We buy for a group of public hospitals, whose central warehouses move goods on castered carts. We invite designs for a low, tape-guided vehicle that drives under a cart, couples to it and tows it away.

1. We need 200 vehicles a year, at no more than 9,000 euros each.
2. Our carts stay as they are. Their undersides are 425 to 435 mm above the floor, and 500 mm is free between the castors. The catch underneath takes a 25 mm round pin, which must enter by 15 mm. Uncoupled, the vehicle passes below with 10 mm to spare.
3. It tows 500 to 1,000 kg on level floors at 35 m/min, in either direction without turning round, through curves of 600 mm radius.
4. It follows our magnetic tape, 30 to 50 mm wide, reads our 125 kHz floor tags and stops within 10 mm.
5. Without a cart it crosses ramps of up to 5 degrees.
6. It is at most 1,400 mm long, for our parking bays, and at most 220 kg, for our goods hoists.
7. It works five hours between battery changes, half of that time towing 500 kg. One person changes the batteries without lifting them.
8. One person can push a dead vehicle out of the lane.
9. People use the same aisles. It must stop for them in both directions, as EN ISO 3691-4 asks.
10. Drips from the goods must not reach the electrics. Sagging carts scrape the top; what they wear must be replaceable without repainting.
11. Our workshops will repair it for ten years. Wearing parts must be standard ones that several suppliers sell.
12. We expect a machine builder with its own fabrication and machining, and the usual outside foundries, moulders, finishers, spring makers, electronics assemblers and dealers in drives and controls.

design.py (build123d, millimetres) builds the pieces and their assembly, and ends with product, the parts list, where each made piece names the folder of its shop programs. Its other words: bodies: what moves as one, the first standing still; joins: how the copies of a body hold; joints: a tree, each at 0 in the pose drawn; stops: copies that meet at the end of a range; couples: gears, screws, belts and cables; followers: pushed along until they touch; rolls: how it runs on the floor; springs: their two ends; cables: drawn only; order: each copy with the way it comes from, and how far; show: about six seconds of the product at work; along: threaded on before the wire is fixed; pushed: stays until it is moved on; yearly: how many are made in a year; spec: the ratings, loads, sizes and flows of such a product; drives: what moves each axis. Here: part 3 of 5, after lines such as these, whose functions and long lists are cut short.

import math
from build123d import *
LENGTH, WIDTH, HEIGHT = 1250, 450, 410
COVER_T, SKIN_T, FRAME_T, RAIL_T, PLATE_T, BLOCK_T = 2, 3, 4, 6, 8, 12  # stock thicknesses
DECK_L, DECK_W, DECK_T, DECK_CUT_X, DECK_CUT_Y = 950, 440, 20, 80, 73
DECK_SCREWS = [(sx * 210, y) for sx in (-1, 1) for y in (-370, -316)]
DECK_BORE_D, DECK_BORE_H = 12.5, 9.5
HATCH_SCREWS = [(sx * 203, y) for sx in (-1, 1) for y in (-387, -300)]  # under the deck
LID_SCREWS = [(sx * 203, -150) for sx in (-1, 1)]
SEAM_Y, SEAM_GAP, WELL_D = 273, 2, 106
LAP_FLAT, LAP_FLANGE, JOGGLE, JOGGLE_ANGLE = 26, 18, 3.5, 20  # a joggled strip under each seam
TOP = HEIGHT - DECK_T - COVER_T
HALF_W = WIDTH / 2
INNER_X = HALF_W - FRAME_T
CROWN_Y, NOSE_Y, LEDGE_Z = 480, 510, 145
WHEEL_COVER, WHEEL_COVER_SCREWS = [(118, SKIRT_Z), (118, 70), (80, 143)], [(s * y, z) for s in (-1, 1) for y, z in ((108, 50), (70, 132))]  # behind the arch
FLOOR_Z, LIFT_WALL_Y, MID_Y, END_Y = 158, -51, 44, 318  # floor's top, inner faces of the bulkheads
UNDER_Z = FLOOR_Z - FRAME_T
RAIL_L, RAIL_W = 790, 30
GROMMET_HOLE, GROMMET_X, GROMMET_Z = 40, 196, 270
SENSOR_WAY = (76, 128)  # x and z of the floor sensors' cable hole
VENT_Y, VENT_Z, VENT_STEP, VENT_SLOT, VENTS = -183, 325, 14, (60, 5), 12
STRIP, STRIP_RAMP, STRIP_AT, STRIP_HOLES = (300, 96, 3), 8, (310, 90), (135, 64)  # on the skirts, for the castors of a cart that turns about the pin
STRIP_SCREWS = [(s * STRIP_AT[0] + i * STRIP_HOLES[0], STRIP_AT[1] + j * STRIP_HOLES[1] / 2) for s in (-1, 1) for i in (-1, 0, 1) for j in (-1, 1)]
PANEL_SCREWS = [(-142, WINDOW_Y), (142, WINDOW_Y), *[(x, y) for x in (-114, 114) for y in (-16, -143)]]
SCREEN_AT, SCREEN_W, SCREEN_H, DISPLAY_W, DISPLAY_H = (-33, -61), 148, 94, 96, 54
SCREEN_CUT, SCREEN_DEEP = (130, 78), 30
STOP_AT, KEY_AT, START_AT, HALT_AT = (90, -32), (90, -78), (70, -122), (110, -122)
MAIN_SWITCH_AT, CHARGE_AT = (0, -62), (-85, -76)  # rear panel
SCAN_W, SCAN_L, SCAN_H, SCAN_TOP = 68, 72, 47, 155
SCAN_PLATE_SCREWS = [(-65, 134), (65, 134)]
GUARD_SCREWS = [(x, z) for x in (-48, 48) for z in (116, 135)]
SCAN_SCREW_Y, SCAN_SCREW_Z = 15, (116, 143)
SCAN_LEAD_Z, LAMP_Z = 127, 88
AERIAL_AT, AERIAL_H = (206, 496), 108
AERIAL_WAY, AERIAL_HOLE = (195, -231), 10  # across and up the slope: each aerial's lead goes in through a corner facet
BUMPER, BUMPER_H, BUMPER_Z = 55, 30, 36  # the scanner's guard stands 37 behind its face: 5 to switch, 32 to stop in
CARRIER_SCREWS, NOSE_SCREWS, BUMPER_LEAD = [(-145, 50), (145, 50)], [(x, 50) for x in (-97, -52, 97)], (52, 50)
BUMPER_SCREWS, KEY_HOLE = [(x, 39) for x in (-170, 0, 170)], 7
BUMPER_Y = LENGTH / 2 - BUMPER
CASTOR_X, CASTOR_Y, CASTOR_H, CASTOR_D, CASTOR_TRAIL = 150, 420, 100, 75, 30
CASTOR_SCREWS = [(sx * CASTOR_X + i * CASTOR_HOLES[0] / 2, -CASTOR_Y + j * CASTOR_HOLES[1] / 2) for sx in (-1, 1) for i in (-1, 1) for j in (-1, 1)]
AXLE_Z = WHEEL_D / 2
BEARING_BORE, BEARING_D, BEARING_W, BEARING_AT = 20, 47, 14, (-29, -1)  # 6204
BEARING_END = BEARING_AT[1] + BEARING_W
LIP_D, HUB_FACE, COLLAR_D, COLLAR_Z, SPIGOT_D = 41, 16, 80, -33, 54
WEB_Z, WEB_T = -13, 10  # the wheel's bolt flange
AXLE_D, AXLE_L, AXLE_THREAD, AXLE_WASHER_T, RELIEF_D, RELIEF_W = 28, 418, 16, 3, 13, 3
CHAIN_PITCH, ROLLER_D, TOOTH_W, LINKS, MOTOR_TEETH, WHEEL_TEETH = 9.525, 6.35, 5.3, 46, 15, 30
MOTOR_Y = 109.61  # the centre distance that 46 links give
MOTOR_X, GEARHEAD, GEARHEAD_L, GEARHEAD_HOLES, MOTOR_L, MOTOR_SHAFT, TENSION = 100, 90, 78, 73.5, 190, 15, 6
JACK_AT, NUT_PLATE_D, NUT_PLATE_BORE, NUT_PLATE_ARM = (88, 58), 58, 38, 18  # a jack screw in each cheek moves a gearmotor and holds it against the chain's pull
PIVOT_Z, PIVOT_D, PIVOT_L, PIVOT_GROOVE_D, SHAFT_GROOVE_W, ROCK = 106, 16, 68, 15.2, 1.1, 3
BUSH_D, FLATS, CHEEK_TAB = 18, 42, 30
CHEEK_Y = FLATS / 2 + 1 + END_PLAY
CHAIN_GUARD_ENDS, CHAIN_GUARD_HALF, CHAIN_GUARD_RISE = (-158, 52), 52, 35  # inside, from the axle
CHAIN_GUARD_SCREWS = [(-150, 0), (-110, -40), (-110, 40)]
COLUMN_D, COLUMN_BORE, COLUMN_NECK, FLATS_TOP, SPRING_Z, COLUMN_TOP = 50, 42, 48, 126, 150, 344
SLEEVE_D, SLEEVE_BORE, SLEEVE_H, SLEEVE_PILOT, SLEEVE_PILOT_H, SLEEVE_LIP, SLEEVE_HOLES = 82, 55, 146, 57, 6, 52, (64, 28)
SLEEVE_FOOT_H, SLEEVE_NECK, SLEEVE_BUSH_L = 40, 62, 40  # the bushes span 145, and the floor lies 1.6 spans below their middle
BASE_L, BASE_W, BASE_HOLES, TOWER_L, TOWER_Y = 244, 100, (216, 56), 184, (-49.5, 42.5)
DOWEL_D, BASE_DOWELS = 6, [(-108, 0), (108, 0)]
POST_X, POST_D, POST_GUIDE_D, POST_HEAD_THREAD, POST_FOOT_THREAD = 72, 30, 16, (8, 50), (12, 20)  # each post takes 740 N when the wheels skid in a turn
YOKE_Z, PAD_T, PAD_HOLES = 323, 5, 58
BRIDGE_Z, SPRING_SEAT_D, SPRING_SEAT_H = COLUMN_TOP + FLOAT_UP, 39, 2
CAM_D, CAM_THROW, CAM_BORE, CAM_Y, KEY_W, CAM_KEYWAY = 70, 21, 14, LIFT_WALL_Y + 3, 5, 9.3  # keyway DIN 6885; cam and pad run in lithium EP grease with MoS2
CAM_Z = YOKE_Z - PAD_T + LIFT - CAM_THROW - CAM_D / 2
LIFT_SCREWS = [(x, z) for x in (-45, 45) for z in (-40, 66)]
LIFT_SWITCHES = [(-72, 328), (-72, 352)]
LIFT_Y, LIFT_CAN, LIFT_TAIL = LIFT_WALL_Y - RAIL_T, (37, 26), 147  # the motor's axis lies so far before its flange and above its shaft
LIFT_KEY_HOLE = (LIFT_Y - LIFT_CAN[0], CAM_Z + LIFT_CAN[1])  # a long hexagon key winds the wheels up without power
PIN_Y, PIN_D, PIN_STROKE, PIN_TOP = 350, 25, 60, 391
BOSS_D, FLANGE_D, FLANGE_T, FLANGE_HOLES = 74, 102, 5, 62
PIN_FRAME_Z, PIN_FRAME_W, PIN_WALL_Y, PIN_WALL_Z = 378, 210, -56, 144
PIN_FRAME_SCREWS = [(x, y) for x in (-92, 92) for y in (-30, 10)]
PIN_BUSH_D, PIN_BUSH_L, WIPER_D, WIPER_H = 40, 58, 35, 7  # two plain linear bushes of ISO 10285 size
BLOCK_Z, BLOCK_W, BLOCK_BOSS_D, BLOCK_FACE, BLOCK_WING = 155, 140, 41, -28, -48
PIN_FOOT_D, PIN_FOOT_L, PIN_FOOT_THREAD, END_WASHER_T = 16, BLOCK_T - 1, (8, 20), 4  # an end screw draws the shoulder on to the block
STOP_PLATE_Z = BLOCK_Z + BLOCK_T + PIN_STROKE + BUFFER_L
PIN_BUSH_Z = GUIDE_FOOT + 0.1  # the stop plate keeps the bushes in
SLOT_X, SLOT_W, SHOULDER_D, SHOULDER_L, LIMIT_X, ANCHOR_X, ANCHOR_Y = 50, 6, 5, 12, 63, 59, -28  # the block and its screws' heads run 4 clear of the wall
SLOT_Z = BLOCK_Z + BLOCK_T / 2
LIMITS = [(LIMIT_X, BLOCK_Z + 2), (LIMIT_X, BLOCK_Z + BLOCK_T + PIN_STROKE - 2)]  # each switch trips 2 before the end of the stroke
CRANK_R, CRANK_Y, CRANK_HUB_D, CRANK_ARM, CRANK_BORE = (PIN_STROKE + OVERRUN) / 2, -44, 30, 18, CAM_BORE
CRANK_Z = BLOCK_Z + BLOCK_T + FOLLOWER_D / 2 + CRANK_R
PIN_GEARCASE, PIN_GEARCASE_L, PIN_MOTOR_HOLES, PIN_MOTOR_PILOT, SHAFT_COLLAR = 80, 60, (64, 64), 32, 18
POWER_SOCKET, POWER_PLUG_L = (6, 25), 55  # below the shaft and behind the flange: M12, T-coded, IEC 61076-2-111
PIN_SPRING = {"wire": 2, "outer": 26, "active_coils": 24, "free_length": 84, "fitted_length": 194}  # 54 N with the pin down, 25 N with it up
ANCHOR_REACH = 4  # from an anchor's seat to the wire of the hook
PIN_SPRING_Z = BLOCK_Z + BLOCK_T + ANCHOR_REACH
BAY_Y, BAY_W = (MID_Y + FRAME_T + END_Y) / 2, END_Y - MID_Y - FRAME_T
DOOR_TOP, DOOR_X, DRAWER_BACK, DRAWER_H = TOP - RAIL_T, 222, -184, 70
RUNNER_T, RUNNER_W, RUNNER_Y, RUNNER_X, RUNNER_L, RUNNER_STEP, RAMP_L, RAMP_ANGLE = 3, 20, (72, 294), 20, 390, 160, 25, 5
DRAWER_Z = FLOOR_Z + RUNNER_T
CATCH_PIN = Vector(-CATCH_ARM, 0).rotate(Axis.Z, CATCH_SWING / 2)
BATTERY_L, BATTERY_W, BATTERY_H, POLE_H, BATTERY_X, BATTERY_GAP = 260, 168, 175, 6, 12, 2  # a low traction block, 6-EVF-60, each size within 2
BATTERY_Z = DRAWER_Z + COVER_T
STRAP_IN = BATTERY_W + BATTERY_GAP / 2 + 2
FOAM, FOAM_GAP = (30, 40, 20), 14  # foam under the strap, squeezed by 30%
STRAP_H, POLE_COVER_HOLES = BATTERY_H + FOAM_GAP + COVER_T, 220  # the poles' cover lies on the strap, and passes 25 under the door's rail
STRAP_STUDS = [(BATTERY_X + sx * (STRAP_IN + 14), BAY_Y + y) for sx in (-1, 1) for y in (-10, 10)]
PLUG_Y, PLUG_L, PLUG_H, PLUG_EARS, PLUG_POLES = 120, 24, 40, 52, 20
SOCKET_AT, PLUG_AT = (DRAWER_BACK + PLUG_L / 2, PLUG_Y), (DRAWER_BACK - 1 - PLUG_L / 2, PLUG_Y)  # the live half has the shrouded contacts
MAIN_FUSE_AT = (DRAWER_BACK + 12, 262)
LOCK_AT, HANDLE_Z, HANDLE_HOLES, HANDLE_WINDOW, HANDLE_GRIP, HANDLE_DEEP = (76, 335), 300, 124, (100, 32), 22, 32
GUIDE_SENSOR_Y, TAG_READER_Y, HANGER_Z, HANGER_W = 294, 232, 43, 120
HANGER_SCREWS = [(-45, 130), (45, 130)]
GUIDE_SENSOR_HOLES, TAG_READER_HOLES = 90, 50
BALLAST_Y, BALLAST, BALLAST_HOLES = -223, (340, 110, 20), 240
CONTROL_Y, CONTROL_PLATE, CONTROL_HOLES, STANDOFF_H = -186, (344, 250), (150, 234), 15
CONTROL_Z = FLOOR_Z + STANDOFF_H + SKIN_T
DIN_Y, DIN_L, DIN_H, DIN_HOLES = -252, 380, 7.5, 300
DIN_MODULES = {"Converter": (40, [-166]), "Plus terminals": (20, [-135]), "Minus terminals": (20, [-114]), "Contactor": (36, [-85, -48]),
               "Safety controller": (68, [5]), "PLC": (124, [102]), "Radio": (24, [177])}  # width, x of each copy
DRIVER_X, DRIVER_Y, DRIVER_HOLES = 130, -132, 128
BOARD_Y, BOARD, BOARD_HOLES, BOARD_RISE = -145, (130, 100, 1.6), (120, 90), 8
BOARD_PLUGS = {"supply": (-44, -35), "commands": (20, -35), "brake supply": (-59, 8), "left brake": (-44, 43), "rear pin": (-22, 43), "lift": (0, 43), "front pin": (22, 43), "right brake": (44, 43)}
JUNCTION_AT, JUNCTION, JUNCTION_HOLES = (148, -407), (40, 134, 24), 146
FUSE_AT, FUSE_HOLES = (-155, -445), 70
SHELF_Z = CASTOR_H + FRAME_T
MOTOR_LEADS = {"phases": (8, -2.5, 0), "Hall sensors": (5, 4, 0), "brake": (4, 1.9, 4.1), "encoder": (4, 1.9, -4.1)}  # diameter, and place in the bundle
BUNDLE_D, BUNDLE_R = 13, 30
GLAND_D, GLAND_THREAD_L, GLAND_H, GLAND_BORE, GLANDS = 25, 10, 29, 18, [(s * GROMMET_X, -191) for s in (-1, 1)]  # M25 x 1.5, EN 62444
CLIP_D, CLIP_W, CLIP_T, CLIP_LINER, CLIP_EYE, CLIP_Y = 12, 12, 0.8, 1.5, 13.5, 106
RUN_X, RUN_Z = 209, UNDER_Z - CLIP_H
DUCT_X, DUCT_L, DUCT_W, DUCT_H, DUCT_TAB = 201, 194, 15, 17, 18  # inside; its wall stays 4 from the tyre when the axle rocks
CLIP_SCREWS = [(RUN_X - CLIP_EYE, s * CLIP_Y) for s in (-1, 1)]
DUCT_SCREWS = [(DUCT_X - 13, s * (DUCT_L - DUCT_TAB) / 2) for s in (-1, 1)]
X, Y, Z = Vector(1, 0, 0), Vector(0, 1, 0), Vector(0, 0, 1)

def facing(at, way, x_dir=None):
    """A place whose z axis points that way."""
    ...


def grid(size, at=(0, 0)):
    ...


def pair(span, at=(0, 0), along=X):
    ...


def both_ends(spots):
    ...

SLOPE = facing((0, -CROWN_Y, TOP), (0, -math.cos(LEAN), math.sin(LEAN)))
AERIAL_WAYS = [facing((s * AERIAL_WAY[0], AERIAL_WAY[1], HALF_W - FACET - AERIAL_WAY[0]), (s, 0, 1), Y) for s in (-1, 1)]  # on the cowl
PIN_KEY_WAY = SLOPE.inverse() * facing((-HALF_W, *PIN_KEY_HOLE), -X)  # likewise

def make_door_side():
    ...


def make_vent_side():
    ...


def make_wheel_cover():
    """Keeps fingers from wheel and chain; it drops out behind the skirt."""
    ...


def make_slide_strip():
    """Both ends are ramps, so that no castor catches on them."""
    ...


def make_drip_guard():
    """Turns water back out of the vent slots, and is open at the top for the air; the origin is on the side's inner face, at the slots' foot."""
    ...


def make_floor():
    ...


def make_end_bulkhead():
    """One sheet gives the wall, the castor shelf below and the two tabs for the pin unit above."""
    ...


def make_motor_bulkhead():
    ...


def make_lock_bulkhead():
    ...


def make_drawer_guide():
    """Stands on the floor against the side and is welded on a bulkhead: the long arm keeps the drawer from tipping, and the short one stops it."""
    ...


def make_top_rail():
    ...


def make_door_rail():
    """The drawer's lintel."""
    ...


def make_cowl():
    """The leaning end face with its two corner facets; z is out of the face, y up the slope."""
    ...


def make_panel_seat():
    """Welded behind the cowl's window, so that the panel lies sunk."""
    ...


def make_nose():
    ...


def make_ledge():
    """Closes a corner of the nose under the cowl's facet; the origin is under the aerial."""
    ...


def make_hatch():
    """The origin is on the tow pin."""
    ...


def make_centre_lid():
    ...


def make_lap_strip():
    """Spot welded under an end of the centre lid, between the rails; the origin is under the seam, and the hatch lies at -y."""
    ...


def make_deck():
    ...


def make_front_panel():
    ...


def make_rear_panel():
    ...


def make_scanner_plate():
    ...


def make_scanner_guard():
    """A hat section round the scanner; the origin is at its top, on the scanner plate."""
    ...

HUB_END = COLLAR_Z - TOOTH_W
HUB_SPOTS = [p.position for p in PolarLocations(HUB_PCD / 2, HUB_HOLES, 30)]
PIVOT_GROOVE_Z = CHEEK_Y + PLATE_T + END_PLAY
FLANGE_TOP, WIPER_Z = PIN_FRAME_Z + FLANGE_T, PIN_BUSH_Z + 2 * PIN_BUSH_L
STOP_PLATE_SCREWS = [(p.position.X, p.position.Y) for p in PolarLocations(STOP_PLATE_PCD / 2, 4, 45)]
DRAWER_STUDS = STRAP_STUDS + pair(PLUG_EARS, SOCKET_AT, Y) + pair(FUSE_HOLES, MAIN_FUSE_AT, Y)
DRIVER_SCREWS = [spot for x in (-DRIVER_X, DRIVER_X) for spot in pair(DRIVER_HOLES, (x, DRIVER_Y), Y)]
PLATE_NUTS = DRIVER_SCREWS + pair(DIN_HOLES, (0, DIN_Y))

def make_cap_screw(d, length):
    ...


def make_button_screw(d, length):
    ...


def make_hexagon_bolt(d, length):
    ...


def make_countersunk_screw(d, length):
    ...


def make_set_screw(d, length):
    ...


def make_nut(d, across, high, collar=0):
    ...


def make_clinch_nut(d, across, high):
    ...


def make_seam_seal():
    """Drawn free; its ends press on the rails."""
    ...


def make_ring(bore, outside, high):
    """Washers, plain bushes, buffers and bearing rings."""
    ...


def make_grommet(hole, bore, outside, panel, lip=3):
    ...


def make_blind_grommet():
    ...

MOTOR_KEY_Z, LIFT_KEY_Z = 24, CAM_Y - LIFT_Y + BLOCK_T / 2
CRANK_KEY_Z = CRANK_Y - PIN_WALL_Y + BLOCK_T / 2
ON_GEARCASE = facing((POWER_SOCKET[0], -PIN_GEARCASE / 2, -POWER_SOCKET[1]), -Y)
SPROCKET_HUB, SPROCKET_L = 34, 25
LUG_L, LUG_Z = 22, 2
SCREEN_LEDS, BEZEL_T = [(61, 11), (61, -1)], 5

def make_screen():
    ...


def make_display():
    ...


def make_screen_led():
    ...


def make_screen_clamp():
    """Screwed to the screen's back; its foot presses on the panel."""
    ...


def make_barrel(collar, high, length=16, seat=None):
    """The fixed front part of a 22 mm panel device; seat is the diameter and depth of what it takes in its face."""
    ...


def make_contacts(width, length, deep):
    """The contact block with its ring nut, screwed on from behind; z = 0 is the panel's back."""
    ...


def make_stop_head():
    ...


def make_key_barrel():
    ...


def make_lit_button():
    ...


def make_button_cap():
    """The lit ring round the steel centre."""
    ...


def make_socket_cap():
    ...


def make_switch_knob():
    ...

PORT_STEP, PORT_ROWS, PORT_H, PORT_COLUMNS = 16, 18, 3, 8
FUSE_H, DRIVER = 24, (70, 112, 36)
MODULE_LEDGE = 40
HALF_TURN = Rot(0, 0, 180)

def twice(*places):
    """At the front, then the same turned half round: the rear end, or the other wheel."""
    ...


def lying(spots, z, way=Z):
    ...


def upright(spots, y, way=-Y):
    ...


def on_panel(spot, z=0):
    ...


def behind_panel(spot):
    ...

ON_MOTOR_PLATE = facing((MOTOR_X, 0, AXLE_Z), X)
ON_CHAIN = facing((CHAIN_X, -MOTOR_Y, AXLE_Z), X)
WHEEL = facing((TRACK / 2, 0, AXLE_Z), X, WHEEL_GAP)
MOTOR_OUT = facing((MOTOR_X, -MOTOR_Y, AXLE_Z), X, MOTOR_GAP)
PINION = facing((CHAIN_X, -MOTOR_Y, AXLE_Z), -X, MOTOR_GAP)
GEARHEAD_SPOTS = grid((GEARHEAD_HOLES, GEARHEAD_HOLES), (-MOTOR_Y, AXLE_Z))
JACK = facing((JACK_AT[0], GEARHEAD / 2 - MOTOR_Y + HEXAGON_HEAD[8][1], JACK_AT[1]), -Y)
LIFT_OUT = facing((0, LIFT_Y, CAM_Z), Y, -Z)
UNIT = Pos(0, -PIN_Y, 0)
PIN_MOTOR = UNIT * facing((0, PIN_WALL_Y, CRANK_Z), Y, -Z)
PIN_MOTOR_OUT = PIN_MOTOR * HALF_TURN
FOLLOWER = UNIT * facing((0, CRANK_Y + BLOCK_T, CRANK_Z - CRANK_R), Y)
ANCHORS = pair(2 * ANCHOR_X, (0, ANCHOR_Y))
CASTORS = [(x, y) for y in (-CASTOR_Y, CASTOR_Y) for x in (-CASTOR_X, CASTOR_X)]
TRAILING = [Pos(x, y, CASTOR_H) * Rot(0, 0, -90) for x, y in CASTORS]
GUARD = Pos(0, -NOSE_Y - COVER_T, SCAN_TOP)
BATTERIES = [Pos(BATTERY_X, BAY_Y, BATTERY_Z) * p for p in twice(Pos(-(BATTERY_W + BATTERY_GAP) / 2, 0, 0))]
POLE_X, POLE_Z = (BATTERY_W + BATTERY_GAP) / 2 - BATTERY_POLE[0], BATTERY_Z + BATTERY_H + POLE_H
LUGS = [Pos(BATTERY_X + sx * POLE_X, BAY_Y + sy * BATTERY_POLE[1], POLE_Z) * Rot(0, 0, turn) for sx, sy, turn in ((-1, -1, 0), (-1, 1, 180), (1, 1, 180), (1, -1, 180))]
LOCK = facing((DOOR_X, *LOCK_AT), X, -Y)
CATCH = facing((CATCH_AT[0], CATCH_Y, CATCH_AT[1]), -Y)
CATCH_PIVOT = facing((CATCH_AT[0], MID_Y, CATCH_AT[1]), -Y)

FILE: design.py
BOARD_SPOTS, BOARD_Z = grid(BOARD_HOLES, (0, BOARD_Y)), CONTROL_Z + BOARD_RISE
SCREEN_CLAMPS = [on_panel(SCREEN_AT, -SCREEN_DEEP) * p for p in twice(Pos(SCREEN_CUT[0] / 2 - 8, 0, 0))]
STOPS = [on_panel(STOP_AT), HALF_TURN * on_panel(KEY_AT)]  # at the rear it sits lower, under the sounder
FLIPPED = Rot(180, 0, 0)
POWER_PLUG = PIN_MOTOR * ON_GEARCASE
CLIPS = [facing((RUN_X, y, UNDER_Z), -Z, -X) for _, y in CLIP_SCREWS]
MOTOR_GLANDS = twice(facing((MOTOR_X - MOTOR_L, -MOTOR_Y, AXLE_Z), -X))
POLE_COVER_SCREWS = pair(POLE_COVER_HOLES, (BATTERY_X, BAY_Y))

PLACES = {
    "Floor": [Pos(0, 0, UNDER_Z)],
    "Door side": [facing((INNER_X, 0, 0), X)],
    "Vent side": [facing((-HALF_W, 0, 0), X)],
    "Wheel cover": twice(facing((INNER_X - FRAME_T, 0, 0), X)),
    "Wheel cover screw": twice(*[facing((HALF_W - 0.12, y, z), X) for y, z in WHEEL_COVER_SCREWS]),
    "Slide strip": twice(*[facing((HALF_W, s * STRIP_AT[0], STRIP_AT[1]), X) for s in (-1, 1)]),
    "Slide strip screw": twice(*[facing((HALF_W + STRIP[2] - 0.12, y, z), X) for y, z in STRIP_SCREWS]),
    "Drip guard": [Pos(-INNER_X, y, VENT_Z - VENT_SLOT[0] / 2) for y in (VENT_Y, -VENT_Y)],
    "End bulkhead": twice(Pos(0, -END_Y, 0)),
    "Motor bulkhead": [facing((0, LIFT_WALL_Y, 0), -Y)],
    "Lock bulkhead": [facing((0, MID_Y + FRAME_T, 0), -Y)],
    "Drawer guide": [facing((0, y, 0), -Y) for y in (MID_Y + 2 * FRAME_T, END_Y)],
    "Top rail": [HALF_TURN * Pos(INNER_X - RAIL_W / 2, 0, TOP - RAIL_T)],
    "Door rail": [Pos(INNER_X - RAIL_W / 2, 0, TOP - RAIL_T)],
    "Nose": twice(Pos(0, -NOSE_Y, 0)),
    "Scanner plate nut": twice(*upright(SCAN_PLATE_SCREWS, SKIN_T - NOSE_Y, Y)),
    "Guard nut": twice(*upright(GUARD_SCREWS, SKIN_T - NOSE_Y, Y)),
    "Ledge": twice(*[facing((s * AERIAL_AT[0], -AERIAL_AT[1], LEDGE_Z - SKIN_T / 2), Z * s, X * s) for s in (1, -1)]),
    "Cowl": twice(SLOPE),
    "Panel seat": twice(SLOPE * Pos(0, 0, -SKIN_T - FRAME_T)),
    "Hatch": twice(Pos(0, -PIN_Y, TOP)),
    "Centre lid": [Pos(0, 0, TOP)],
    "Lap strip": twice(Pos(0, -SEAM_Y, TOP)),
    "Seam seal": twice(Pos(0, -SEAM_Y, TOP - JOGGLE)),
    "Lid screw": lying(both_ends(HATCH_SCREWS + LID_SCREWS), TOP + COVER_T),
    "Deck": [Pos(0, 0, HEIGHT - DECK_T)],
    "Deck washer": lying(both_ends(DECK_SCREWS), HEIGHT - DECK_BORE_H),
    "Deck screw": lying(both_ends(DECK_SCREWS), HEIGHT - DECK_BORE_H + 1.6),
    "Grommet": [*upright(pair(2 * GROMMET_X, (0, GROMMET_Z)), -END_Y - FRAME_T), *[facing((-GROMMET_X, y, GROMMET_Z), Y) for y in (MID_Y + FRAME_T, END_Y + FRAME_T)]],
    "Thick grommet": [facing((-GROMMET_X, LIFT_WALL_Y, GROMMET_Z), Y)],
    "Sensor grommet": twice(*upright([SENSOR_WAY], -END_Y - FRAME_T)),
    "Bumper grommet": twice(*upright([BUMPER_LEAD], -NOSE_Y)),
    "Aerial grommet": [SLOPE * p for p in AERIAL_WAYS],
    "Blind grommet": [*[HALF_TURN * SLOPE * p for p in AERIAL_WAYS], *twice(SLOPE * PIN_KEY_WAY)],
    # panels
    "Front panel": [behind_panel((0, 0))],
    "Rear panel": [HALF_TURN * behind_panel((0, 0))],
    "Panel screw": twice(*map(on_panel, PANEL_SCREWS)),
    "Screen": [on_panel(SCREEN_AT)],
    "Screen display": [on_panel(SCREEN_AT, BEZEL_T - 2)],
    "Screen lamp": [on_panel(SCREEN_AT, BEZEL_T - 2) * Pos(spot) for spot in SCREEN_LEDS],
    "Screen clamp": SCREEN_CLAMPS,
    "Screen clamp screw": [p * Pos(0, 0, -3) * FLIPPED for p in SCREEN_CLAMPS],
    "Emergency stop body": STOPS,
    "Emergency stop head": [p * Pos(0, 0, 11) for p in STOPS],
    "Emergency stop contacts": [p * Pos(0, 0, -COVER_T) for p in STOPS],
    "Key switch": [on_panel(KEY_AT)],
    "Key switch lock": [on_panel(KEY_AT, 9)],
    "Key switch contacts": [behind_panel(KEY_AT)],
    "Start button": twice(on_panel(START_AT)),
    "Start button cap": twice(on_panel(START_AT, 2.2)),
    "Halt button": twice(on_panel(HALT_AT)),
    "Halt button cap": twice(on_panel(HALT_AT, 2.2)),
    "Sounder": [HALF_TURN * on_panel(STOP_AT)],
    "Charging socket": [HALF_TURN * on_panel(CHARGE_AT)],
    "Charging cap": [HALF_TURN * on_panel(CHARGE_AT)],
    "Panel nut": [*twice(*[behind_panel(spot) * FLIPPED for spot in (START_AT, HALT_AT)]), *[HALF_TURN * behind_panel(spot) * FLIPPED for spot in (STOP_AT, CHARGE_AT)]],
    "Main switch": [HALF_TURN * on_panel(MAIN_SWITCH_AT)],
    "Main switch knob": [HALF_TURN * on_panel(MAIN_SWITCH_AT, 4)],
    "Main switch contacts": [HALF_TURN * behind_panel(MAIN_SWITCH_AT)],
    # noses
    "Scanner plate": twice(facing((0, -NOSE_Y, 0), -Y)),
    "Scanner plate screw": twice(*upright(SCAN_PLATE_SCREWS, -NOSE_Y - COVER_T)),
    "Scanner guard": twice(GUARD),
    "Guard screw": twice(*upright(GUARD_SCREWS, -NOSE_Y - 2 * COVER_T)),
    "Scanner": twice(GUARD),
    "Scanner optics": twice(GUARD),
    "Scanner plug": twice(GUARD),
    "Scanner screw": twice(*[GUARD * facing((s * (SCAN_W / 2 + COVER_T), -SCAN_SCREW_Y, z - SCAN_TOP), X * s) for s in (-1, 1) for z in SCAN_SCREW_Z]),
    "Running lamp": twice(facing((0, -NOSE_Y - COVER_T, LAMP_Z), -Y)),
    "Lamp nut": twice(facing((0, -NOSE_Y, LAMP_Z), Y)),
    "Aerial": lying(pair(2 * AERIAL_AT[0], (0, -AERIAL_AT[1])), LEDGE_Z),
    "Bumper carrier": twice(Pos(0, SKIN_T - NOSE_Y, 0)),
    "Carrier screw": twice(*upright(CARRIER_SCREWS, -NOSE_Y)),
    "Carrier nut": twice(*upright(CARRIER_SCREWS, SKIN_T + FRAME_T - NOSE_Y, Y)),
    "Nose screw": twice(*upright(NOSE_SCREWS, -NOSE_Y)),
    "Bumper": twice(facing((0, -BUMPER_Y, BUMPER_Z), -Y)),
    "Bumper screw": twice(*upright(BUMPER_SCREWS, FRAME_T - BUMPER_Y, Y)),
    # under the floor
    "Castor plate": lying(CASTORS, CASTOR_H),
    "Castor fork": TRAILING,
    "Castor wheel": TRAILING,
    "Castor screw": lying(both_ends(CASTOR_SCREWS), CASTOR_H - 2.5, -Z),
    "Castor nut": lying(both_ends(CASTOR_SCREWS), SHELF_Z),
    **dict.fromkeys(["Floor gland", "Floor gland seal"], lying(GLANDS, FLOOR_Z)),
    "Gland nut": lying(GLANDS, UNDER_Z, -Z),
    **dict.fromkeys(["Cable clip", "Clip liner"], CLIPS),
    "Lead duct": [Pos(DUCT_X, 0, UNDER_Z)],
    "Clip screw": [*lying(CLIP_SCREWS, UNDER_Z - 2 * CLIP_T, -Z), *lying(DUCT_SCREWS, UNDER_Z - COVER_T, -Z)],
    "Sensor hanger": twice(Pos(0, -END_Y, 0)),
    "Hanger screw": twice(*upright(HANGER_SCREWS, SKIN_T - END_Y, Y)),
    "Guide sensor": twice(Pos(0, -GUIDE_SENSOR_Y, HANGER_Z)),
    "Guide sensor screw": lying(both_ends(pair(GUIDE_SENSOR_HOLES, (0, -GUIDE_SENSOR_Y))), HANGER_Z + SKIN_T),
    "Tag reader": [Pos(0, TAG_READER_Y, HANGER_Z)],
    "Tag reader screw": lying(pair(TAG_READER_HOLES, (0, TAG_READER_Y)), HANGER_Z + SKIN_T),
    "Ballast plate": [Pos(0, BALLAST_Y, UNDER_Z - n * BALLAST[2]) for n in (1, 2)],
    "Ballast bolt": lying(pair(BALLAST_HOLES, (0, BALLAST_Y)), FLOOR_Z),
    "Ballast nut": lying(pair(BALLAST_HOLES, (0, BALLAST_Y)), UNDER_Z - 2 * BALLAST[2], -Z),
    # drive
    "Axle": [facing((0, 0, AXLE_Z), X)],
    "Motor plate": twice(ON_MOTOR_PLATE),
    "Cheek": twice(facing((0, -CHEEK_Y - PLATE_T / 2, AXLE_Z), -Y)),
    "Gearmotor": twice(facing((MOTOR_X, -MOTOR_Y, AXLE_Z), X)),
    "Gearmotor shaft": twice(MOTOR_OUT),
    **dict.fromkeys(["Motor gland", "Motor gland seal"], MOTOR_GLANDS),
    "Gearmotor key": twice(MOTOR_OUT * facing((MOTOR_SHAFT / 2 - 3, 0, MOTOR_KEY_Z), X, Z)),
    "Gearmotor washer": twice(*[facing((MOTOR_X - GEARHEAD_L, *spot), -X) for spot in GEARHEAD_SPOTS]),
    "Gearmotor screw": twice(*[facing((MOTOR_X - GEARHEAD_L - 1.6, *spot), -X) for spot in GEARHEAD_SPOTS]),
    "Nut plate": twice(facing((MOTOR_X + PLATE_T, -MOTOR_Y, AXLE_Z), X)),
    "Jack screw": twice(JACK),
    "Jack nut": twice(*upright([JACK_AT], -CHEEK_Y - PLATE_T)),
    "Motor sprocket": twice(PINION),
    "Sprocket set screw": twice(PINION * facing((MOTOR_SHAFT / 2 + 2 + 8, 0, SPROCKET_L / 2), X)),
    "Chain": twice(ON_CHAIN),
    "Chain guard standoff": twice(*[ON_MOTOR_PLATE * p for p in lying(CHAIN_GUARD_SCREWS, PLATE_T)]),
    "Chain guard": twice(ON_MOTOR_PLATE * Pos(0, 0, PLATE_T + CHAIN_GUARD_RISE)),
    "Chain guard screw": twice(*[ON_MOTOR_PLATE * p for p in lying(CHAIN_GUARD_SCREWS, PLATE_T + CHAIN_GUARD_RISE + COVER_T)]),
    "Wheel hub": twice(WHEEL),
    "Tread": twice(WHEEL),
    "Wheel centre": twice(WHEEL),
    "Wheel screw": twice(*[WHEEL * Pos(spot + Z * (WEB_Z + WEB_T)) for spot in HUB_SPOTS]),
    "Wheel sprocket": twice(WHEEL * Pos(0, 0, COLLAR_Z - TOOTH_W / 2)),
    "Sprocket screw": twice(*[WHEEL * Pos(spot + Z * HUB_END) * FLIPPED for spot in HUB_SPOTS]),
    "Bearing inner ring": twice(*[WHEEL * Pos(0, 0, z) for z in BEARING_AT]),
    "Bearing outer ring": twice(*[WHEEL * Pos(0, 0, z) for z in BEARING_AT]),
    "Bearing spacer": twice(WHEEL * Pos(0, 0, BEARING_AT[0] + BEARING_W)),
    "Hub circlip": twice(WHEEL * Pos(0, 0, BEARING_AT[0] - 1.8)),
    "Axle washer": twice(WHEEL * Pos(0, 0, BEARING_END)),
    "Axle nut": twice(WHEEL * Pos(0, 0, BEARING_END + AXLE_WASHER_T)),
    "Pivot pin": [facing((0, 0, PIVOT_Z), Y)],
    "Pivot circlip": twice(facing((0, PIVOT_GROOVE_Z + 0.05, PIVOT_Z), Y)),
    "Pivot bush": twice(facing((0, FLATS / 2, PIVOT_Z), Y)),
    "Column": [Pos()],
    "Yoke": [Pos(0, 0, YOKE_Z)],
    "Yoke bush": lying(pair(2 * POST_X), YOKE_Z, -Z),
    "Wear pad": [Pos(0, CAM_Y + BLOCK_T / 2, YOKE_Z - PAD_T)],
    "Wear pad screw": lying(pair(PAD_HOLES, (0, CAM_Y + BLOCK_T / 2)), YOKE_Z + BLOCK_T),
    "Column base": [Pos(0, 0, UNDER_Z - PLATE_T)],
    "Base screw": lying(grid(BASE_HOLES), FLOOR_Z),
    "Base dowel": lying(BASE_DOWELS, UNDER_Z - PLATE_T),
    "Sleeve": [Pos(0, 0, UNDER_Z)],
    "Sleeve screw": lying(grid(SLEEVE_HOLES), UNDER_Z - PLATE_T, -Z),
    "Sleeve bush": [Pos(0, 0, UNDER_Z + z) for z in (0, SLEEVE_H - SLEEVE_BUSH_L - 1)],
    "Post": lying(pair(2 * POST_X), UNDER_Z),
    "Post screw": lying(pair(2 * POST_X), UNDER_Z - PLATE_T, -Z),
    "Bridge": [Pos(0, 0, BRIDGE_Z)],
    "Bridge screw": lying(pair(2 * POST_X), BRIDGE_Z + BLOCK_T),
    "Drive spring": [Pos(0, 0, SPRING_Z)],
    "Lift motor": [facing((0, LIFT_Y, CAM_Z), Y, -X)],
    "Lift motor shaft": [LIFT_OUT],
    "Lift motor washer": upright([(x, CAM_Z + z) for x, z in LIFT_SCREWS], LIFT_Y - PLATE_T),
    "Lift motor screw": upright([(x, CAM_Z + z) for x, z in LIFT_SCREWS], LIFT_Y - PLATE_T - 1.6),
    "Lift cam": [LIFT_OUT * Pos(0, 0, CAM_Y - LIFT_Y)],
    "Cam key": [LIFT_OUT * facing((CAM_BORE / 2 - 3, 0, LIFT_KEY_Z), X, Z)],
    "Cam circlip": [LIFT_OUT * Pos(0, 0, CAM_Y - LIFT_Y + BLOCK_T + 0.05)],
    # tow pin units
    "Pin frame": twice(UNIT),

    "Pin frame screw": twice(*[UNIT * p for p in lying(PIN_FRAME_SCREWS, PIN_FRAME_Z)]),
    "Pin frame nut": twice(*[UNIT * p for p in lying(PIN_FRAME_SCREWS, PIN_FRAME_Z - 2 * FRAME_T, -Z)]),
    "Pin guide": twice(UNIT),
    "Pin guide nut": twice(*[UNIT * p for p in lying(grid((FLANGE_HOLES, FLANGE_HOLES)), PIN_FRAME_Z - FRAME_T, -Z)]),
    "Pin guide screw": twice(*[UNIT * p for p in lying(grid((FLANGE_HOLES, FLANGE_HOLES)), FLANGE_TOP)]),
    "Pin bush": twice(*[UNIT * Pos(0, 0, PIN_BUSH_Z + n * PIN_BUSH_L) for n in (1, 0)]),
    "Wiper": twice(UNIT * Pos(0, 0, WIPER_Z)),
    "Well seal": twice(UNIT * Pos(0, 0, PIN_FRAME_Z)),
    "Stop plate": twice(UNIT * Pos(0, 0, STOP_PLATE_Z)),
    "Stop plate screw": twice(*[UNIT * p for p in lying(STOP_PLATE_SCREWS, STOP_PLATE_Z, -Z)]),
    **dict.fromkeys(["Tow pin", "Pin buffer"], twice(UNIT * Pos(0, 0, BLOCK_Z + BLOCK_T))),
    "Pin block": twice(UNIT * Pos(0, 0, BLOCK_Z)),
    "Pin end washer": twice(UNIT * Pos(0, 0, BLOCK_Z) * FLIPPED),
    "Pin end screw": twice(UNIT * Pos(0, 0, BLOCK_Z - END_WASHER_T) * FLIPPED),
    "Shoulder screw": twice(*[UNIT * p for p in upright(pair(2 * SLOT_X, (0, SLOT_Z)), BLOCK_WING)]),
    "Lower anchor": twice(*[UNIT * p for p in lying(ANCHORS, BLOCK_Z + BLOCK_T)]),
    "Upper anchor": twice(*[UNIT * p for p in lying(ANCHORS, PIN_SPRING_Z + PIN_SPRING["fitted_length"] + ANCHOR_REACH, -Z)]),
    "Anchor nut": twice(*[UNIT * p for p in lying(ANCHORS, PIN_FRAME_Z)]),
    "Pin spring": twice(*[UNIT * p for p in lying(ANCHORS, PIN_SPRING_Z)]),
    "Pin motor": twice(PIN_MOTOR),
    "Pin motor shaft": twice(PIN_MOTOR_OUT),
    "Pin motor plug": twice(POWER_PLUG),
    "Crank key": twice(PIN_MOTOR_OUT * facing((CRANK_BORE / 2 - 3, 0, CRANK_KEY_Z), X, Z)),
    "Pin motor screw": twice(*[UNIT * p for p in upright(grid(PIN_MOTOR_HOLES, (0, CRANK_Z)), PIN_WALL_Y + FRAME_T, Y)]),
    "Crank": twice(PIN_MOTOR_OUT * Pos(0, 0, CRANK_Y - PIN_WALL_Y)),
    "Crank set screw": twice(UNIT * Pos(0, CRANK_Y + BLOCK_T / 2, CRANK_Z + CRANK_BORE / 2 + 2 + 6)),
    "Follower stud": twice(FOLLOWER),
    "Follower roller": twice(FOLLOWER * Pos(0, 0, 0.6)),
    "Follower nut": twice(FOLLOWER * Pos(0, 0, -BLOCK_T) * FLIPPED),
    "Pin switch": twice(*[UNIT * p for p in upright(LIMITS, BLOCK_WING - 1.5)]),
    "Pin switch nut": twice(*[UNIT * p for p in upright(LIMITS, PIN_WALL_Y)]),
    "Lift switch": upright(LIFT_SWITCHES, CAM_Y - 1.5),
    "Lift switch nut": upright(LIFT_SWITCHES, LIFT_Y),
    # battery drawer
    "Runner": [Pos(RUNNER_X, y, FLOOR_Z) for y in RUNNER_Y],
    "Runner screw": lying([(RUNNER_X + i * RUNNER_STEP, y) for i in (-1, 0, 1) for y in RUNNER_Y], DRAWER_Z - 0.14),
    "Drawer": [Pos(0, BAY_Y, DRAWER_Z)],
    "Drawer front": [facing((DOOR_X - SKIN_T, 0, 0), X)],
    "Catch": [CATCH],
    "Catch pin": [CATCH * Pos(CATCH_PIN + Z * (PLATE_T - 1)) * FLIPPED],
    "Catch bush": [CATCH_PIVOT],
    "Catch washer": [CATCH_PIVOT * Pos(0, 0, PLATE_T + 1)],
    "Catch screw": [CATCH_PIVOT * Pos(0, 0, PLATE_T + 2)],
    "Handle": [facing((DOOR_X - SKIN_T, BAY_Y, HANDLE_Z), X)],
    "Handle screw": [facing((DOOR_X, *spot), X) for spot in pair(HANDLE_HOLES, (BAY_Y, HANDLE_Z))],
    "Cam lock barrel": [LOCK],
    "Cam lock plug": [LOCK],
    "Cam lock cam": [LOCK],
    "Cam lock nut": [LOCK * Pos(0, 0, -SKIN_T - 3)],
    "Battery": BATTERIES,
    "Battery strap": [Pos(BATTERY_X, BAY_Y, BATTERY_Z)],
    "Battery pad": lying(pair(2 * STRAP_IN - FOAM[0] - 12, (BATTERY_X, BAY_Y)), BATTERY_Z + BATTERY_H),
    "Drawer stud": lying(DRAWER_STUDS, DRAWER_Z),
    "Drawer nut": [*lying(STRAP_STUDS, BATTERY_Z + COVER_T), *lying(DRAWER_STUDS[len(STRAP_STUDS):], BATTERY_Z + 3)],
    "Cable lug": LUGS,
    "Pole screw": [p * Pos(0, 0, 1.5) for p in LUGS],
    "Pole boot": LUGS,
    "Pole cover": [Pos(BATTERY_X, BAY_Y, BATTERY_Z + STRAP_H)],
    "Pole cover nut": lying(POLE_COVER_SCREWS, BATTERY_Z + STRAP_H - COVER_T, -Z),
    "Pole cover screw": lying(POLE_COVER_SCREWS, BATTERY_Z + STRAP_H + SKIN_T),
    "Main fuse": lying([MAIN_FUSE_AT], BATTERY_Z),
    "Drawer socket": lying([SOCKET_AT], BATTERY_Z),
    "Drawer plug": lying([PLUG_AT], BATTERY_Z),
    "Plug frame": lying([PLUG_AT], FLOOR_Z),
    "Plug screw": lying(pair(PLUG_EARS, PLUG_AT, Y), FLOOR_Z + 3),
    # electrics
    "Junction box": twice(Pos(*JUNCTION_AT, SHELF_Z)),
    "Junction box screw": lying(both_ends(pair(JUNCTION_HOLES, JUNCTION_AT, Y)), SHELF_Z + 3),
    "Charging fuse": [HALF_TURN * Pos(*FUSE_AT, SHELF_Z)],
    "Fuse holder screw": [HALF_TURN * p for p in lying(pair(FUSE_HOLES, FUSE_AT, Y), SHELF_Z + 3)],
    "Plate standoff": lying(grid(CONTROL_HOLES, (0, CONTROL_Y)), FLOOR_Z),
    "Control plate": [Pos(0, CONTROL_Y, CONTROL_Z - SKIN_T)],
    "Control plate screw": lying(grid(CONTROL_HOLES, (0, CONTROL_Y)), CONTROL_Z),
    "Control plate nut": lying(PLATE_NUTS, CONTROL_Z - SKIN_T, -Z),
    "DIN rail": [Pos(0, DIN_Y, CONTROL_Z)],
    "DIN rail screw": lying(pair(DIN_HOLES, (0, DIN_Y)), CONTROL_Z + 1),
    **{name: [Pos(x, DIN_Y, CONTROL_Z + DIN_H) for x in xs] for name, (_, xs) in DIN_MODULES.items()},
    "Motor driver": lying(pair(2 * DRIVER_X, (0, DRIVER_Y)), CONTROL_Z),
    "Driver screw": lying(DRIVER_SCREWS, CONTROL_Z + 3),
    "Board standoff": lying(BOARD_SPOTS, CONTROL_Z),
    "Relay board": [Pos(0, BOARD_Y, BOARD_Z)],
    "Board screw": lying(BOARD_SPOTS, BOARD_Z + BOARD[2]),
}


# ---------------------------------------------------------------- wiring
def course(radius, *corners, body="frame"):
    """Body, point and direction along straight runs that are bent at each corner."""
    corners = [Vector(c) for c in corners]
    ways = [(b - a).normalized() for a, b in zip(corners, corners[1:])]
    through = [(corners[0], ways[0])]
    for corner, before, after in zip(corners[1:], ways, ways[1:]):
        reach = radius * math.tan(math.radians(before.get_angle(after)) / 2)
        through += [(corner - before * reach, before), (corner + after * reach, after)]
    return [[body, list(at), list(way)] for at, way in [*through, (corners[-1], ways[-1])]]


def lead(d, *corners, finish="black rubber", body="frame"):
    """A cable that is bent to a little over three diameters."""
    return {"d": d, "finish": finish, "through": course(3.2 * d, *corners, body=body)}


def arch(d, start, end, z, **more):
    return lead(d, start, (*start[:2], z), (*end[:2], z), end, **more)


def rear(*corners):
    return [(-x, -y, z) for x, y, z in corners]


def panel_point(u, v, depth):
    return tuple(on_panel((u, v), -depth).position)


def port(column, row):
    return (JUNCTION_AT[0] + row * PORT_ROWS / 2, JUNCTION_AT[1] + (column - (PORT_COLUMNS - 1) / 2) * PORT_STEP, SHELF_Z + JUNCTION[2] + PORT_H)


def over(point, z):
    return (*point[:2], z)


def up_from(point, z):
    return [point, over(point, z)]


def down_to(point, z):
    return [over(point, z), point]


def terminal(module, x, y, copy=0):
    return (DIN_MODULES[module][1][copy] + x, DIN_Y + y, CONTROL_Z + DIN_H + MODULE_LEDGE)


def driver_terminal(side, x):
    return (side * (DRIVER_X + x), DRIVER_Y - 44, CONTROL_Z + DRIVER[2])


def plug(name, x=0):
    return (BOARD_PLUGS[name][0] + x, BOARD_PLUGS[name][1] + BOARD_Y, BOARD_Z + BOARD[2])


def lane(name, y, side=-1):
    """Each cable's own place in the bulkheads' grommets."""
    x, z = {"signals": (0, -9), "safety": (-10, -5), "pin motor": (10, -5), "charge": (0, 0), "switched": (-5, 7), "battery": (5, 7)}[name]
    return (side * (GROMMET_X + x), y, GROMMET_Z + z)


def trunk(name, y):
    start = (JUNCTION_AT[0] + JUNCTION[0] / 2, y, SHELF_Z + JUNCTION[2] / 2)
    return [start, (lane(name, y, 1)[0] + 2, *start[1:]), lane(name, y, 1)]


def bundle(k):
    """The middle of a gearmotor's bundle: from the floor's gland (the far one by way of clips and duct), in a free loop to the motor's gland."""
    gland, tail, mouth = GLANDS[k], MOTOR_GLANDS[k].position, (MOTOR_GLANDS[k] * Pos(0, 0, GLAND_H)).position
    inward = list((tail - mouth).normalized())
    run = [(*gland, 88), (RUN_X, -CLIP_Y - 19, RUN_Z), (RUN_X, CLIP_Y + CLIP_W, RUN_Z)] if k else [(*gland, FLOOR_Z - GLAND_THREAD_L)]
    belly, way = ((180, 150, 74), (-0.7, -0.5, -0.55)) if k else ((-190, -162, 72), (0.3, 0.85, -0.45))
    loop = [(belly, Vector(way).normalized()), (mouth, inward), (tail, inward)]
    return course(BUNDLE_R, (*gland, FLOOR_Z + GLAND_H), *run) + [["drive frame", list(at), list(way)] for at, way in loop]


def motor_lead(k, name, start, z):
    """From its terminal over to the floor's gland at height z, and on in its place in the bundle."""
    d, across, along = MOTOR_LEADS[name]
    aside, before, through = Vector(across * (1 - 2 * k), along, 0), -Z, []
    for body, at, way in bundle(k):
        if (turn := before.cross(Vector(way))).length > 1e-6:
            aside = aside.rotate(Axis((0, 0, 0), turn), before.get_angle(Vector(way)))
        through.append([body, list(Vector(at) + aside), way])
        before = Vector(way)
    cable = arch(d, start, through[0][1], z)
    cable["through"] += through[1:]
    return cable


RED = {"finish": "red plastic"}
SWITCH_TAIL_Y, GEARCASE_SIDE = BLOCK_WING - PIN_Y - 36.5, (PIN_GEARCASE / 2, port(2, 1)[1])
END_LEADS = [  # at each end: diameter, corners
    (5, [(0, -NOSE_Y - COVER_T, SCAN_LEAD_Z), (0, -480, SCAN_LEAD_Z), (95, -480, 180), (157, -480, 180), *down_to(port(1, 1), 180)]),  # scanner
    (3, [(0, 20 - NOSE_Y, LAMP_Z), (0, -478, LAMP_Z), (24, -478, LAMP_Z), (24, -498, LAMP_Z), (24, -498, 162), (130, -498, 162), *down_to(port(0, 1), 162)]),  # lamp
    (3.5, [*[(BUMPER_LEAD[0], y, z) for y, z in ((-BUMPER_Y - 6, BUMPER_Z + BUMPER_H / 2), (-BUMPER_Y - 6, 68), (-530, BUMPER_LEAD[1]), (-493, BUMPER_LEAD[1]), (-493, 146))],
           *down_to(port(0, -1), 146)]),  # bumper
    (5, [*[(SENSOR_WAY[0] + 3, y, z) for y, z in ((-298, HANGER_Z), (-298, SENSOR_WAY[1]), (-351, SENSOR_WAY[1]))], (102, -351, 150), *down_to(port(7, -1), 150)]),  # guide sensor
    *[(3, [(x, SWITCH_TAIL_Y, z), (x, -447, z), (100, -447, z), *down_to(port(n, -1), z)]) for n, (x, z) in zip((1, 3), LIMITS)],  # pin switches
    (3, [(*GEARCASE_SIDE, CRANK_Z - 28), *down_to(port(2, -1), CRANK_Z - 28)]),  # the pin motor's park switch
    (5, [panel_point(*STOP_AT, 47), panel_point(*STOP_AT, 64), *down_to(port(4, 1), 349)]),  # stop button; at the rear the sounder
    (5, [panel_point(KEY_AT[0] + 19, KEY_AT[1], 25), panel_point(139, KEY_AT[1], 25), *down_to(port(5, -1), 307)]),  # key switch; at the rear the stop button
    (4, [panel_point(*START_AT, 30), panel_point(*START_AT, 46), *down_to(port(4, -1), 245)]),
    (4, [panel_point(*HALT_AT, 30), panel_point(*HALT_AT, 46), *down_to(port(3, 1), 250)]),
]
PLUG_TAIL = tuple((POWER_PLUG * Pos(0, 0, POWER_PLUG_L)).position)
PLUG_RISE = lane("pin motor", PLUG_TAIL[1], 1)
TRUNKS = {"signals": trunk("signals", -376), "safety": trunk("safety", -360), "pin motor": [PLUG_TAIL, over(PLUG_RISE, PLUG_TAIL[2]), PLUG_RISE]}
FUSE_TOP, SOCKET_TOP, LUG_AXIS_Z = SHELF_Z + FUSE_H, BATTERY_Z + PLUG_H, POLE_Z + LUG_Z
LUG_ENDS = [tuple((p * Pos(LUG_L, 0, LUG_Z)).position) for p in LUGS]
POLES = {"minus": PLUG_Y - PLUG_POLES / 2, "plus": PLUG_Y + PLUG_POLES / 2}
FUSE_X, MAIN_FUSE_TOP, POWER_Z = MAIN_FUSE_AT[0], BATTERY_Z + FUSE_H, GROMMET_Z + 7
PLUG_RISERS = {pole: [(-209, y, SOCKET_TOP), (-209, y, SOCKET_TOP + 8), (-215, y, 243), (-215, y, POWER_Z)] for pole, y in POLES.items()}
SWITCH_POLES = [panel_point(x, MAIN_SWITCH_AT[1], 42) for x in (10, -10)]  # live, switched
CHARGE_POLES = [panel_point(CHARGE_AT[0] + x, CHARGE_AT[1] + y, 30) for x, y in ((-6, -3), (6, -3), (0, 7))]  # plus, minus, pilot
AERIAL_RUNS = [[*[tuple((place * Pos(0, 0, z)).position) for z in (11, -16)], (s * GROMMET_X, -400, LEDGE_Z + 10)] for s, place in zip((-1, 1), PLACES["Aerial grommet"])]
YELLOW, SIGNAL = {"finish": "yellow plastic"}, {"finish": "grey plastic"}

CABLES = [
    # batteries in series, through the main fuse to the drawer's socket
    lead(6, LUG_ENDS[0], LUG_ENDS[3], body="drawer"),
    lead(6, LUG_ENDS[1], (FUSE_X, *LUG_ENDS[1][1:]), (FUSE_X, LUG_ENDS[1][1], MAIN_FUSE_TOP), body="drawer", **RED),
    arch(6, (FUSE_X, MAIN_FUSE_AT[1] - 16, MAIN_FUSE_TOP), (FUSE_X, POLES["plus"], SOCKET_TOP), 235, body="drawer", **RED),
    lead(6, LUG_ENDS[2], (60, *LUG_ENDS[2][1:]), *[(x, 240, LUG_AXIS_Z - 3) for x in (0, FUSE_X)], (FUSE_X, 240, 300), *down_to((FUSE_X, POLES["minus"], SOCKET_TOP), 300), body="drawer"),
    # plug, main switch, power terminals; the charging socket, through its fuse to the switch's live pole
    lead(6, *PLUG_RISERS["minus"], lane("battery", 62), lane("battery", DIN_Y - 41), *down_to(terminal("Minus terminals", -5, -41), POWER_Z)),
    lead(6, *PLUG_RISERS["plus"], lane("battery", 180), lane("battery", 424), *rear((10, -424, POWER_Z), (10, -424, SWITCH_POLES[0][2]), SWITCH_POLES[0]), **RED),
    lead(6, *rear(SWITCH_POLES[1], (-10, -412, SWITCH_POLES[1][2]), (-10, -412, POWER_Z)), lane("switched", 412), lane("switched", DIN_Y + 33), *down_to(terminal("Plus terminals", 0, 33), POWER_Z), **RED),
    lead(6, *rear(panel_point(10, MAIN_SWITCH_AT[1] - 20, 28), panel_point(10, MAIN_SWITCH_AT[1] - 62, 28), *down_to((FUSE_AT[0], FUSE_AT[1] - 18, FUSE_TOP), 262)), **RED),
    lead(4, *rear(CHARGE_POLES[0], (CHARGE_POLES[0][0], FUSE_AT[1] + 16, 303), *down_to((FUSE_AT[0], FUSE_AT[1] + 16, FUSE_TOP), 303)), **RED),
    lead(4, *rear(CHARGE_POLES[1], (CHARGE_POLES[1][0], -436, 303), (CHARGE_POLES[1][0], -436, GROMMET_Z)), lane("charge", 436), lane("charge", DIN_Y - 33), *down_to(terminal("Minus terminals", 5, -33), 262)),
    lead(3, *rear(CHARGE_POLES[2], (CHARGE_AT[0], -430, 312), (-50, -416, 345), (122, -416, 335), *down_to(port(5, 1), 325)), **YELLOW),
    # both ends, to their junction boxes
    *[lead(d, *turn(*corners)) for d, corners in END_LEADS for turn in (lambda *c: c, rear)],
    lead(6, panel_point(-10, -90, SCREEN_DEEP), (-10, -428, 290), (115, -428, 290), (120, -367, 290), *down_to(port(6, 1), 290)),  # touch screen
    lead(5, *rear((65, -250, HANGER_Z), (65, -250, SENSOR_WAY[1]), *[(SENSOR_WAY[0] - 3, y, SENSOR_WAY[1]) for y in (-285, -367)], (102, -367, 150), *down_to(port(6, -1), 150))),  # tag reader
    lead(3, *AERIAL_RUNS[1], lane("battery", -400, 1), lane("battery", DIN_Y - 36, 1), *down_to(terminal("Radio", 3, -36), POWER_Z)),
    lead(3, *AERIAL_RUNS[0], lane("signals", -400), lane("signals", -305), (-100, -305, 290), (130, -305, 290), *down_to(terminal("Radio", -8, -36), 290)),
    # trunks from the junction boxes and the pin motors' plugs to the control bay
    lead(9, *TRUNKS["signals"], lane("signals", DIN_Y + 36, 1), *down_to(terminal("PLC", 35, 36), 261), **SIGNAL),
    lead(6, *TRUNKS["safety"], lane("safety", DIN_Y - 44, 1), *down_to(terminal("Safety controller", 16, -40), 265), **YELLOW),
    lead(6, *TRUNKS["pin motor"], lane("pin motor", -124, 1), *down_to(plug("front pin"), 232)),
    lead(9, *rear(*TRUNKS["signals"]), lane("signals", -150), (0, -150, 295), *down_to(terminal("PLC", -45, 36), 295), **SIGNAL),
    lead(6, *rear(*TRUNKS["safety"]), lane("safety", -130), (-4, -130, 250), *down_to(terminal("Safety controller", -9, 36), 250), **YELLOW),
    lead(6, *rear(*TRUNKS["pin motor"]), lane("pin motor", -72), (-206, plug("rear pin")[1], 232), *down_to(plug("rear pin"), 232)),
    # control bay
    arch(6, terminal("Plus terminals", 0, 41), terminal("Contactor", -10, 41), 248, **RED),
    arch(6, terminal("Contactor", -10, -34), terminal("Contactor", -6, -34, 1), 248, **RED),
    arch(3, terminal("Plus terminals", 0, -41), terminal("Converter", 10, -41), 238, **RED),
    arch(3, terminal("Minus terminals", -5, -33), terminal("Converter", 0, -33), 238),
    lead(4, *up_from(terminal("Contactor", -13, 33, 1), 272), (-70, -190, 272), *down_to(driver_terminal(-1, -18), 272), **RED),
    arch(4, terminal("Minus terminals", -6, 33), driver_terminal(-1, -6), 238),
    lead(4, *up_from(terminal("Contactor", -6, 33, 1), 272), (-40, -192, 272), *down_to(driver_terminal(1, -18), 272), **RED),
    lead(4, *up_from(terminal("Minus terminals", 0, 33), 280), (-106, -184, 280), (100, -184, 280), *down_to(driver_terminal(1, -6), 280)),
    arch(3, terminal("Contactor", 2, 42, 1), plug("supply", -2), 236, **RED),
    arch(3, terminal("Minus terminals", 7, 33), plug("supply", 2), 260),
    *[arch(4, terminal("Safety controller", x, -42), terminal("Contactor", -2, -42, n), z, **YELLOW) for n, (x, z) in enumerate(((-20, 256), (-28, 238)))],  # coils and mirror contacts
    arch(4, terminal("Safety controller", -28, 41), plug("brake supply"), 246, **YELLOW),
    *[lead(4, *up_from(terminal("Converter", x, -33), 250), (-150, DIN_Y + y, 250), (end[0] - 25, DIN_Y + y, 250), *down_to(end, 250))
      for x, y, end in ((-8, -6, terminal("Safety controller", -14, -33)), (-15, 6, terminal("PLC", -35, -33)))],
    arch(3, terminal("Safety controller", 24, -33), terminal("PLC", -50, -33), 238),
    arch(4, terminal("PLC", 45, -27), terminal("Radio", -1, -27), 240),
    arch(4, terminal("PLC", -3, 42), driver_terminal(1, -28), 244, **SIGNAL),
    lead(4, *up_from(terminal("PLC", -58, 42), 240), (5, -168, 240), *down_to(driver_terminal(-1, -28), 240), **SIGNAL),
    arch(4, terminal("PLC", -33, 42), plug("commands"), 238, **SIGNAL),
    # drive lift
    lead(4, *up_from(plug("lift"), 232), (24, LIFT_KEY_HOLE[0] + 4, 232), (130, LIFT_KEY_HOLE[0], 232), (130, LIFT_KEY_HOLE[0], LIFT_KEY_HOLE[1] - 28)),
    *[lead(3, (x, CAM_Y - 36.5, z), (x, DIN_Y + 41, z), *down_to(terminal("PLC", n, 41), z)) for n, (x, z) in zip((5, 17), LIFT_SWITCHES)],
    # each gearmotor; under the floor its four leads lie in a braided sleeve, which isn't drawn
    *[motor_lead(k, name, driver_terminal(side, x), z) for k, side in enumerate((-1, 1)) for name, x, z in (("phases", 8, 240), ("Hall sensors", 24, 229))],
    *[motor_lead(k, "brake", plug(name), 220) for k, name in enumerate(("left brake", "right brake"))],
    *[motor_lead(k, "encoder", terminal("Safety controller", x, 41), z) for k, (x, z) in enumerate(((-18, 256), (24, 252)))],
]

# ---------------------------------------------------------------- assembly
SCREWS = {  # standard, diameter, length; all that have no locknut are set with medium threadlocker
    **dict.fromkeys(["Lid screw", "Panel screw", "Screen clamp screw", "Scanner plate screw", "Guide sensor screw", "Tag reader screw", "Nose screw", "Handle screw", "Plug screw", "Hanger screw",
                     "Junction box screw", "Control plate screw", "Driver screw", "Chain guard screw", "Pole cover screw"], ("ISO7380", 4, 8)),
    **dict.fromkeys(["DIN rail screw", "Fuse holder screw"], ("ISO7380", 4, 6)),
    **dict.fromkeys(["Scanner screw", "Board screw"], ("ISO7380", 3, 6)),
    **dict.fromkeys(["Bumper screw", "Sprocket screw", "Pin frame screw"], ("ISO4762", 6, 12)),
    **dict.fromkeys(["Sleeve screw", "Lift motor screw"], ("ISO4762", 6, 16)),
    **dict.fromkeys(["Deck screw", "Wheel screw"], ("ISO4762", 6, 20)),
    "Guard screw": ("ISO7380", 5, 10), "Pole screw": ("ISO7380", 6, 10), "Carrier screw": ("ISO7380", 8, 16), "Bridge screw": ("ISO7380", 8, 60), "Pin motor screw": ("ISO7380", 6, 12),
    "Wear pad screw": ("ISO4762", 4, 16), "Pin guide screw": ("ISO4762", 5, 12), "Gearmotor screw": ("ISO4762", 8, 100), "Post screw": ("ISO4762", 12, 25), "Catch screw": ("ISO4762", 5, 14),
    "Castor screw": ("ISO4762", 8, 16), "Base screw": ("ISO4762", 8, 12), "Ballast bolt": ("ISO4762", 10, 60), "Runner screw": ("ISO10642", 3, 6),
    "Wheel cover screw": ("ISO10642", 4, 8), "Slide strip screw": ("ISO10642", 4, 8), "Jack screw": ("ISO4017", 8, 40), "Crank set screw": ("ISO4026", 5, 6), "Sprocket set screw": ("ISO4026", 5, 8),
    "Pin end screw": ("ISO4762", 8, 20), "Stop plate screw": ("ISO7380", 3, 10), "Clip screw": ("ISO7380", 5, 6),
}
SCREW_MAKERS = {"ISO7380": make_button_screw, "ISO4762": make_cap_screw, "ISO10642": make_countersunk_screw, "ISO4026": make_set_screw, "ISO4017": make_hexagon_bolt}


def screw(name):
    standard, d, length = SCREWS[name]
    return SCREW_MAKERS[standard](d, length)


def copies(name, piece):
    return [place * piece for place in PLACES[name]]


if __name__ == "__main__":
    assembly = Compound(children=[
        *copies("Floor", make_floor()),  # Floor
        *copies("Door side", make_door_side()),  # Door side
        *copies("Vent side", make_vent_side()),  # Vent side
        *copies("Wheel cover", make_wheel_cover()),  # Wheel cover
        *copies("Wheel cover screw", screw("Wheel cover screw")),  # Wheel cover screw
        *copies("Slide strip", make_slide_strip()),  # Slide strip
        *copies("Slide strip screw", screw("Slide strip screw")),  # Slide strip screw
        *copies("Drip guard", make_drip_guard()),  # Drip guard
        *copies("End bulkhead", make_end_bulkhead()),  # End bulkhead
        *copies("Motor bulkhead", make_motor_bulkhead()),  # Motor bulkhead
        *copies("Lock bulkhead", make_lock_bulkhead()),  # Lock bulkhead
        *copies("Drawer guide", make_drawer_guide()),  # Drawer guide
        *copies("Top rail", make_top_rail()),  # Top rail
        *copies("Door rail", make_door_rail()),  # Door rail
        *copies("Nose", make_nose()),  # Nose
        *copies("Scanner plate nut", make_clinch_nut(4, 7.9, 2)),  # Scanner plate nut
        *copies("Guard nut", make_clinch_nut(5, 8.7, 2)),  # Guard nut
        *copies("Ledge", make_ledge()),  # Ledge
        *copies("Cowl", make_cowl()),  # Cowl
        *copies("Panel seat", make_panel_seat()),  # Panel seat
        *copies("Hatch", make_hatch()),  # Hatch
        *copies("Centre lid", make_centre_lid()),  # Centre lid
        *copies("Lap strip", make_lap_strip()),  # Lap strip
        *copies("Seam seal", make_seam_seal()),  # Seam seal
        *copies("Lid screw", screw("Lid screw")),  # Lid screw
        *copies("Deck", make_deck()),  # Deck
        *copies("Deck washer", make_ring(6.4, 12, 1.6)),  # Deck washer
        *copies("Deck screw", screw("Deck screw")),  # Deck screw
        *copies("Grommet", make_grommet(GROMMET_HOLE, 32, 46, FRAME_T)),  # Grommet
        *copies("Thick grommet", make_grommet(GROMMET_HOLE, 32, 46, RAIL_T)),  # Thick grommet
        *copies("Sensor grommet", make_grommet(20, 15, 25, FRAME_T)),  # Sensor grommet
        *copies("Bumper grommet", make_grommet(8, 5, 11, SKIN_T)),  # Bumper grommet
        *copies("Aerial grommet", make_grommet(AERIAL_HOLE, 4, 13, SKIN_T)),  # Aerial grommet
        *copies("Blind grommet", make_blind_grommet()),  # Blind grommet
        *copies("Front panel", make_front_panel()),  # Front panel
        *copies("Rear panel", make_rear_panel()),  # Rear panel
        *copies("Panel screw", screw("Panel screw")),  # Panel screw
        *copies("Screen", make_screen()),  # Screen
        *copies("Screen display", make_display()),  # Screen display
        *copies("Screen lamp", make_screen_led()),  # Screen lamp
        *copies("Screen clamp", make_screen_clamp()),  # Screen clamp
        *copies("Screen clamp screw", screw("Screen clamp screw")),  # Screen clamp screw
        *copies("Emergency stop body", make_barrel(29.5, 11)),  # Emergency stop body
        *copies("Emergency stop head", make_stop_head()),  # Emergency stop head
        *copies("Emergency stop contacts", make_contacts(38, 20, 45)),  # Emergency stop contacts
        *copies("Key switch", make_barrel(30, 9, seat=(10, 20))),  # Key switch
        *copies("Key switch lock", make_key_barrel()),  # Key switch lock
        *copies("Key switch contacts", make_contacts(38, 20, 43)),  # Key switch contacts
        *copies("Start button", make_lit_button()),  # Start button
        *copies("Start button cap", make_button_cap()),  # Start button cap
        *copies("Halt button", make_lit_button()),  # Halt button
        *copies("Halt button cap", make_button_cap()),  # Halt button cap
        *copies("Sounder", make_barrel(29, 12, 47)),  # Sounder
        *copies("Charging socket", make_barrel(28, 5, 30)),  # Charging socket
        *copies("Charging cap", make_socket_cap()),  # Charging cap
        *copies("Panel nut", make_nut(22, 25, 3)),  # Panel nut
        *copies("Main switch", make_barrel(48, 4, seat=(12, 14))),  # Main switch
        *copies("Main switch knob", make_switch_knob()),  # Main switch knob
        *copies("Main switch contacts", make_contacts(40, 40, 40)),  # Main switch contacts
        *copies("Scanner plate", make_scanner_plate()),  # Scanner plate
        *copies("Scanner plate screw", screw("Scanner plate screw")),  # Scanner plate screw
        *copies("Scanner guard", make_scanner_guard()),  # Scanner guard
        *copies("Guard screw", screw("Guard screw")),  # Guard screw
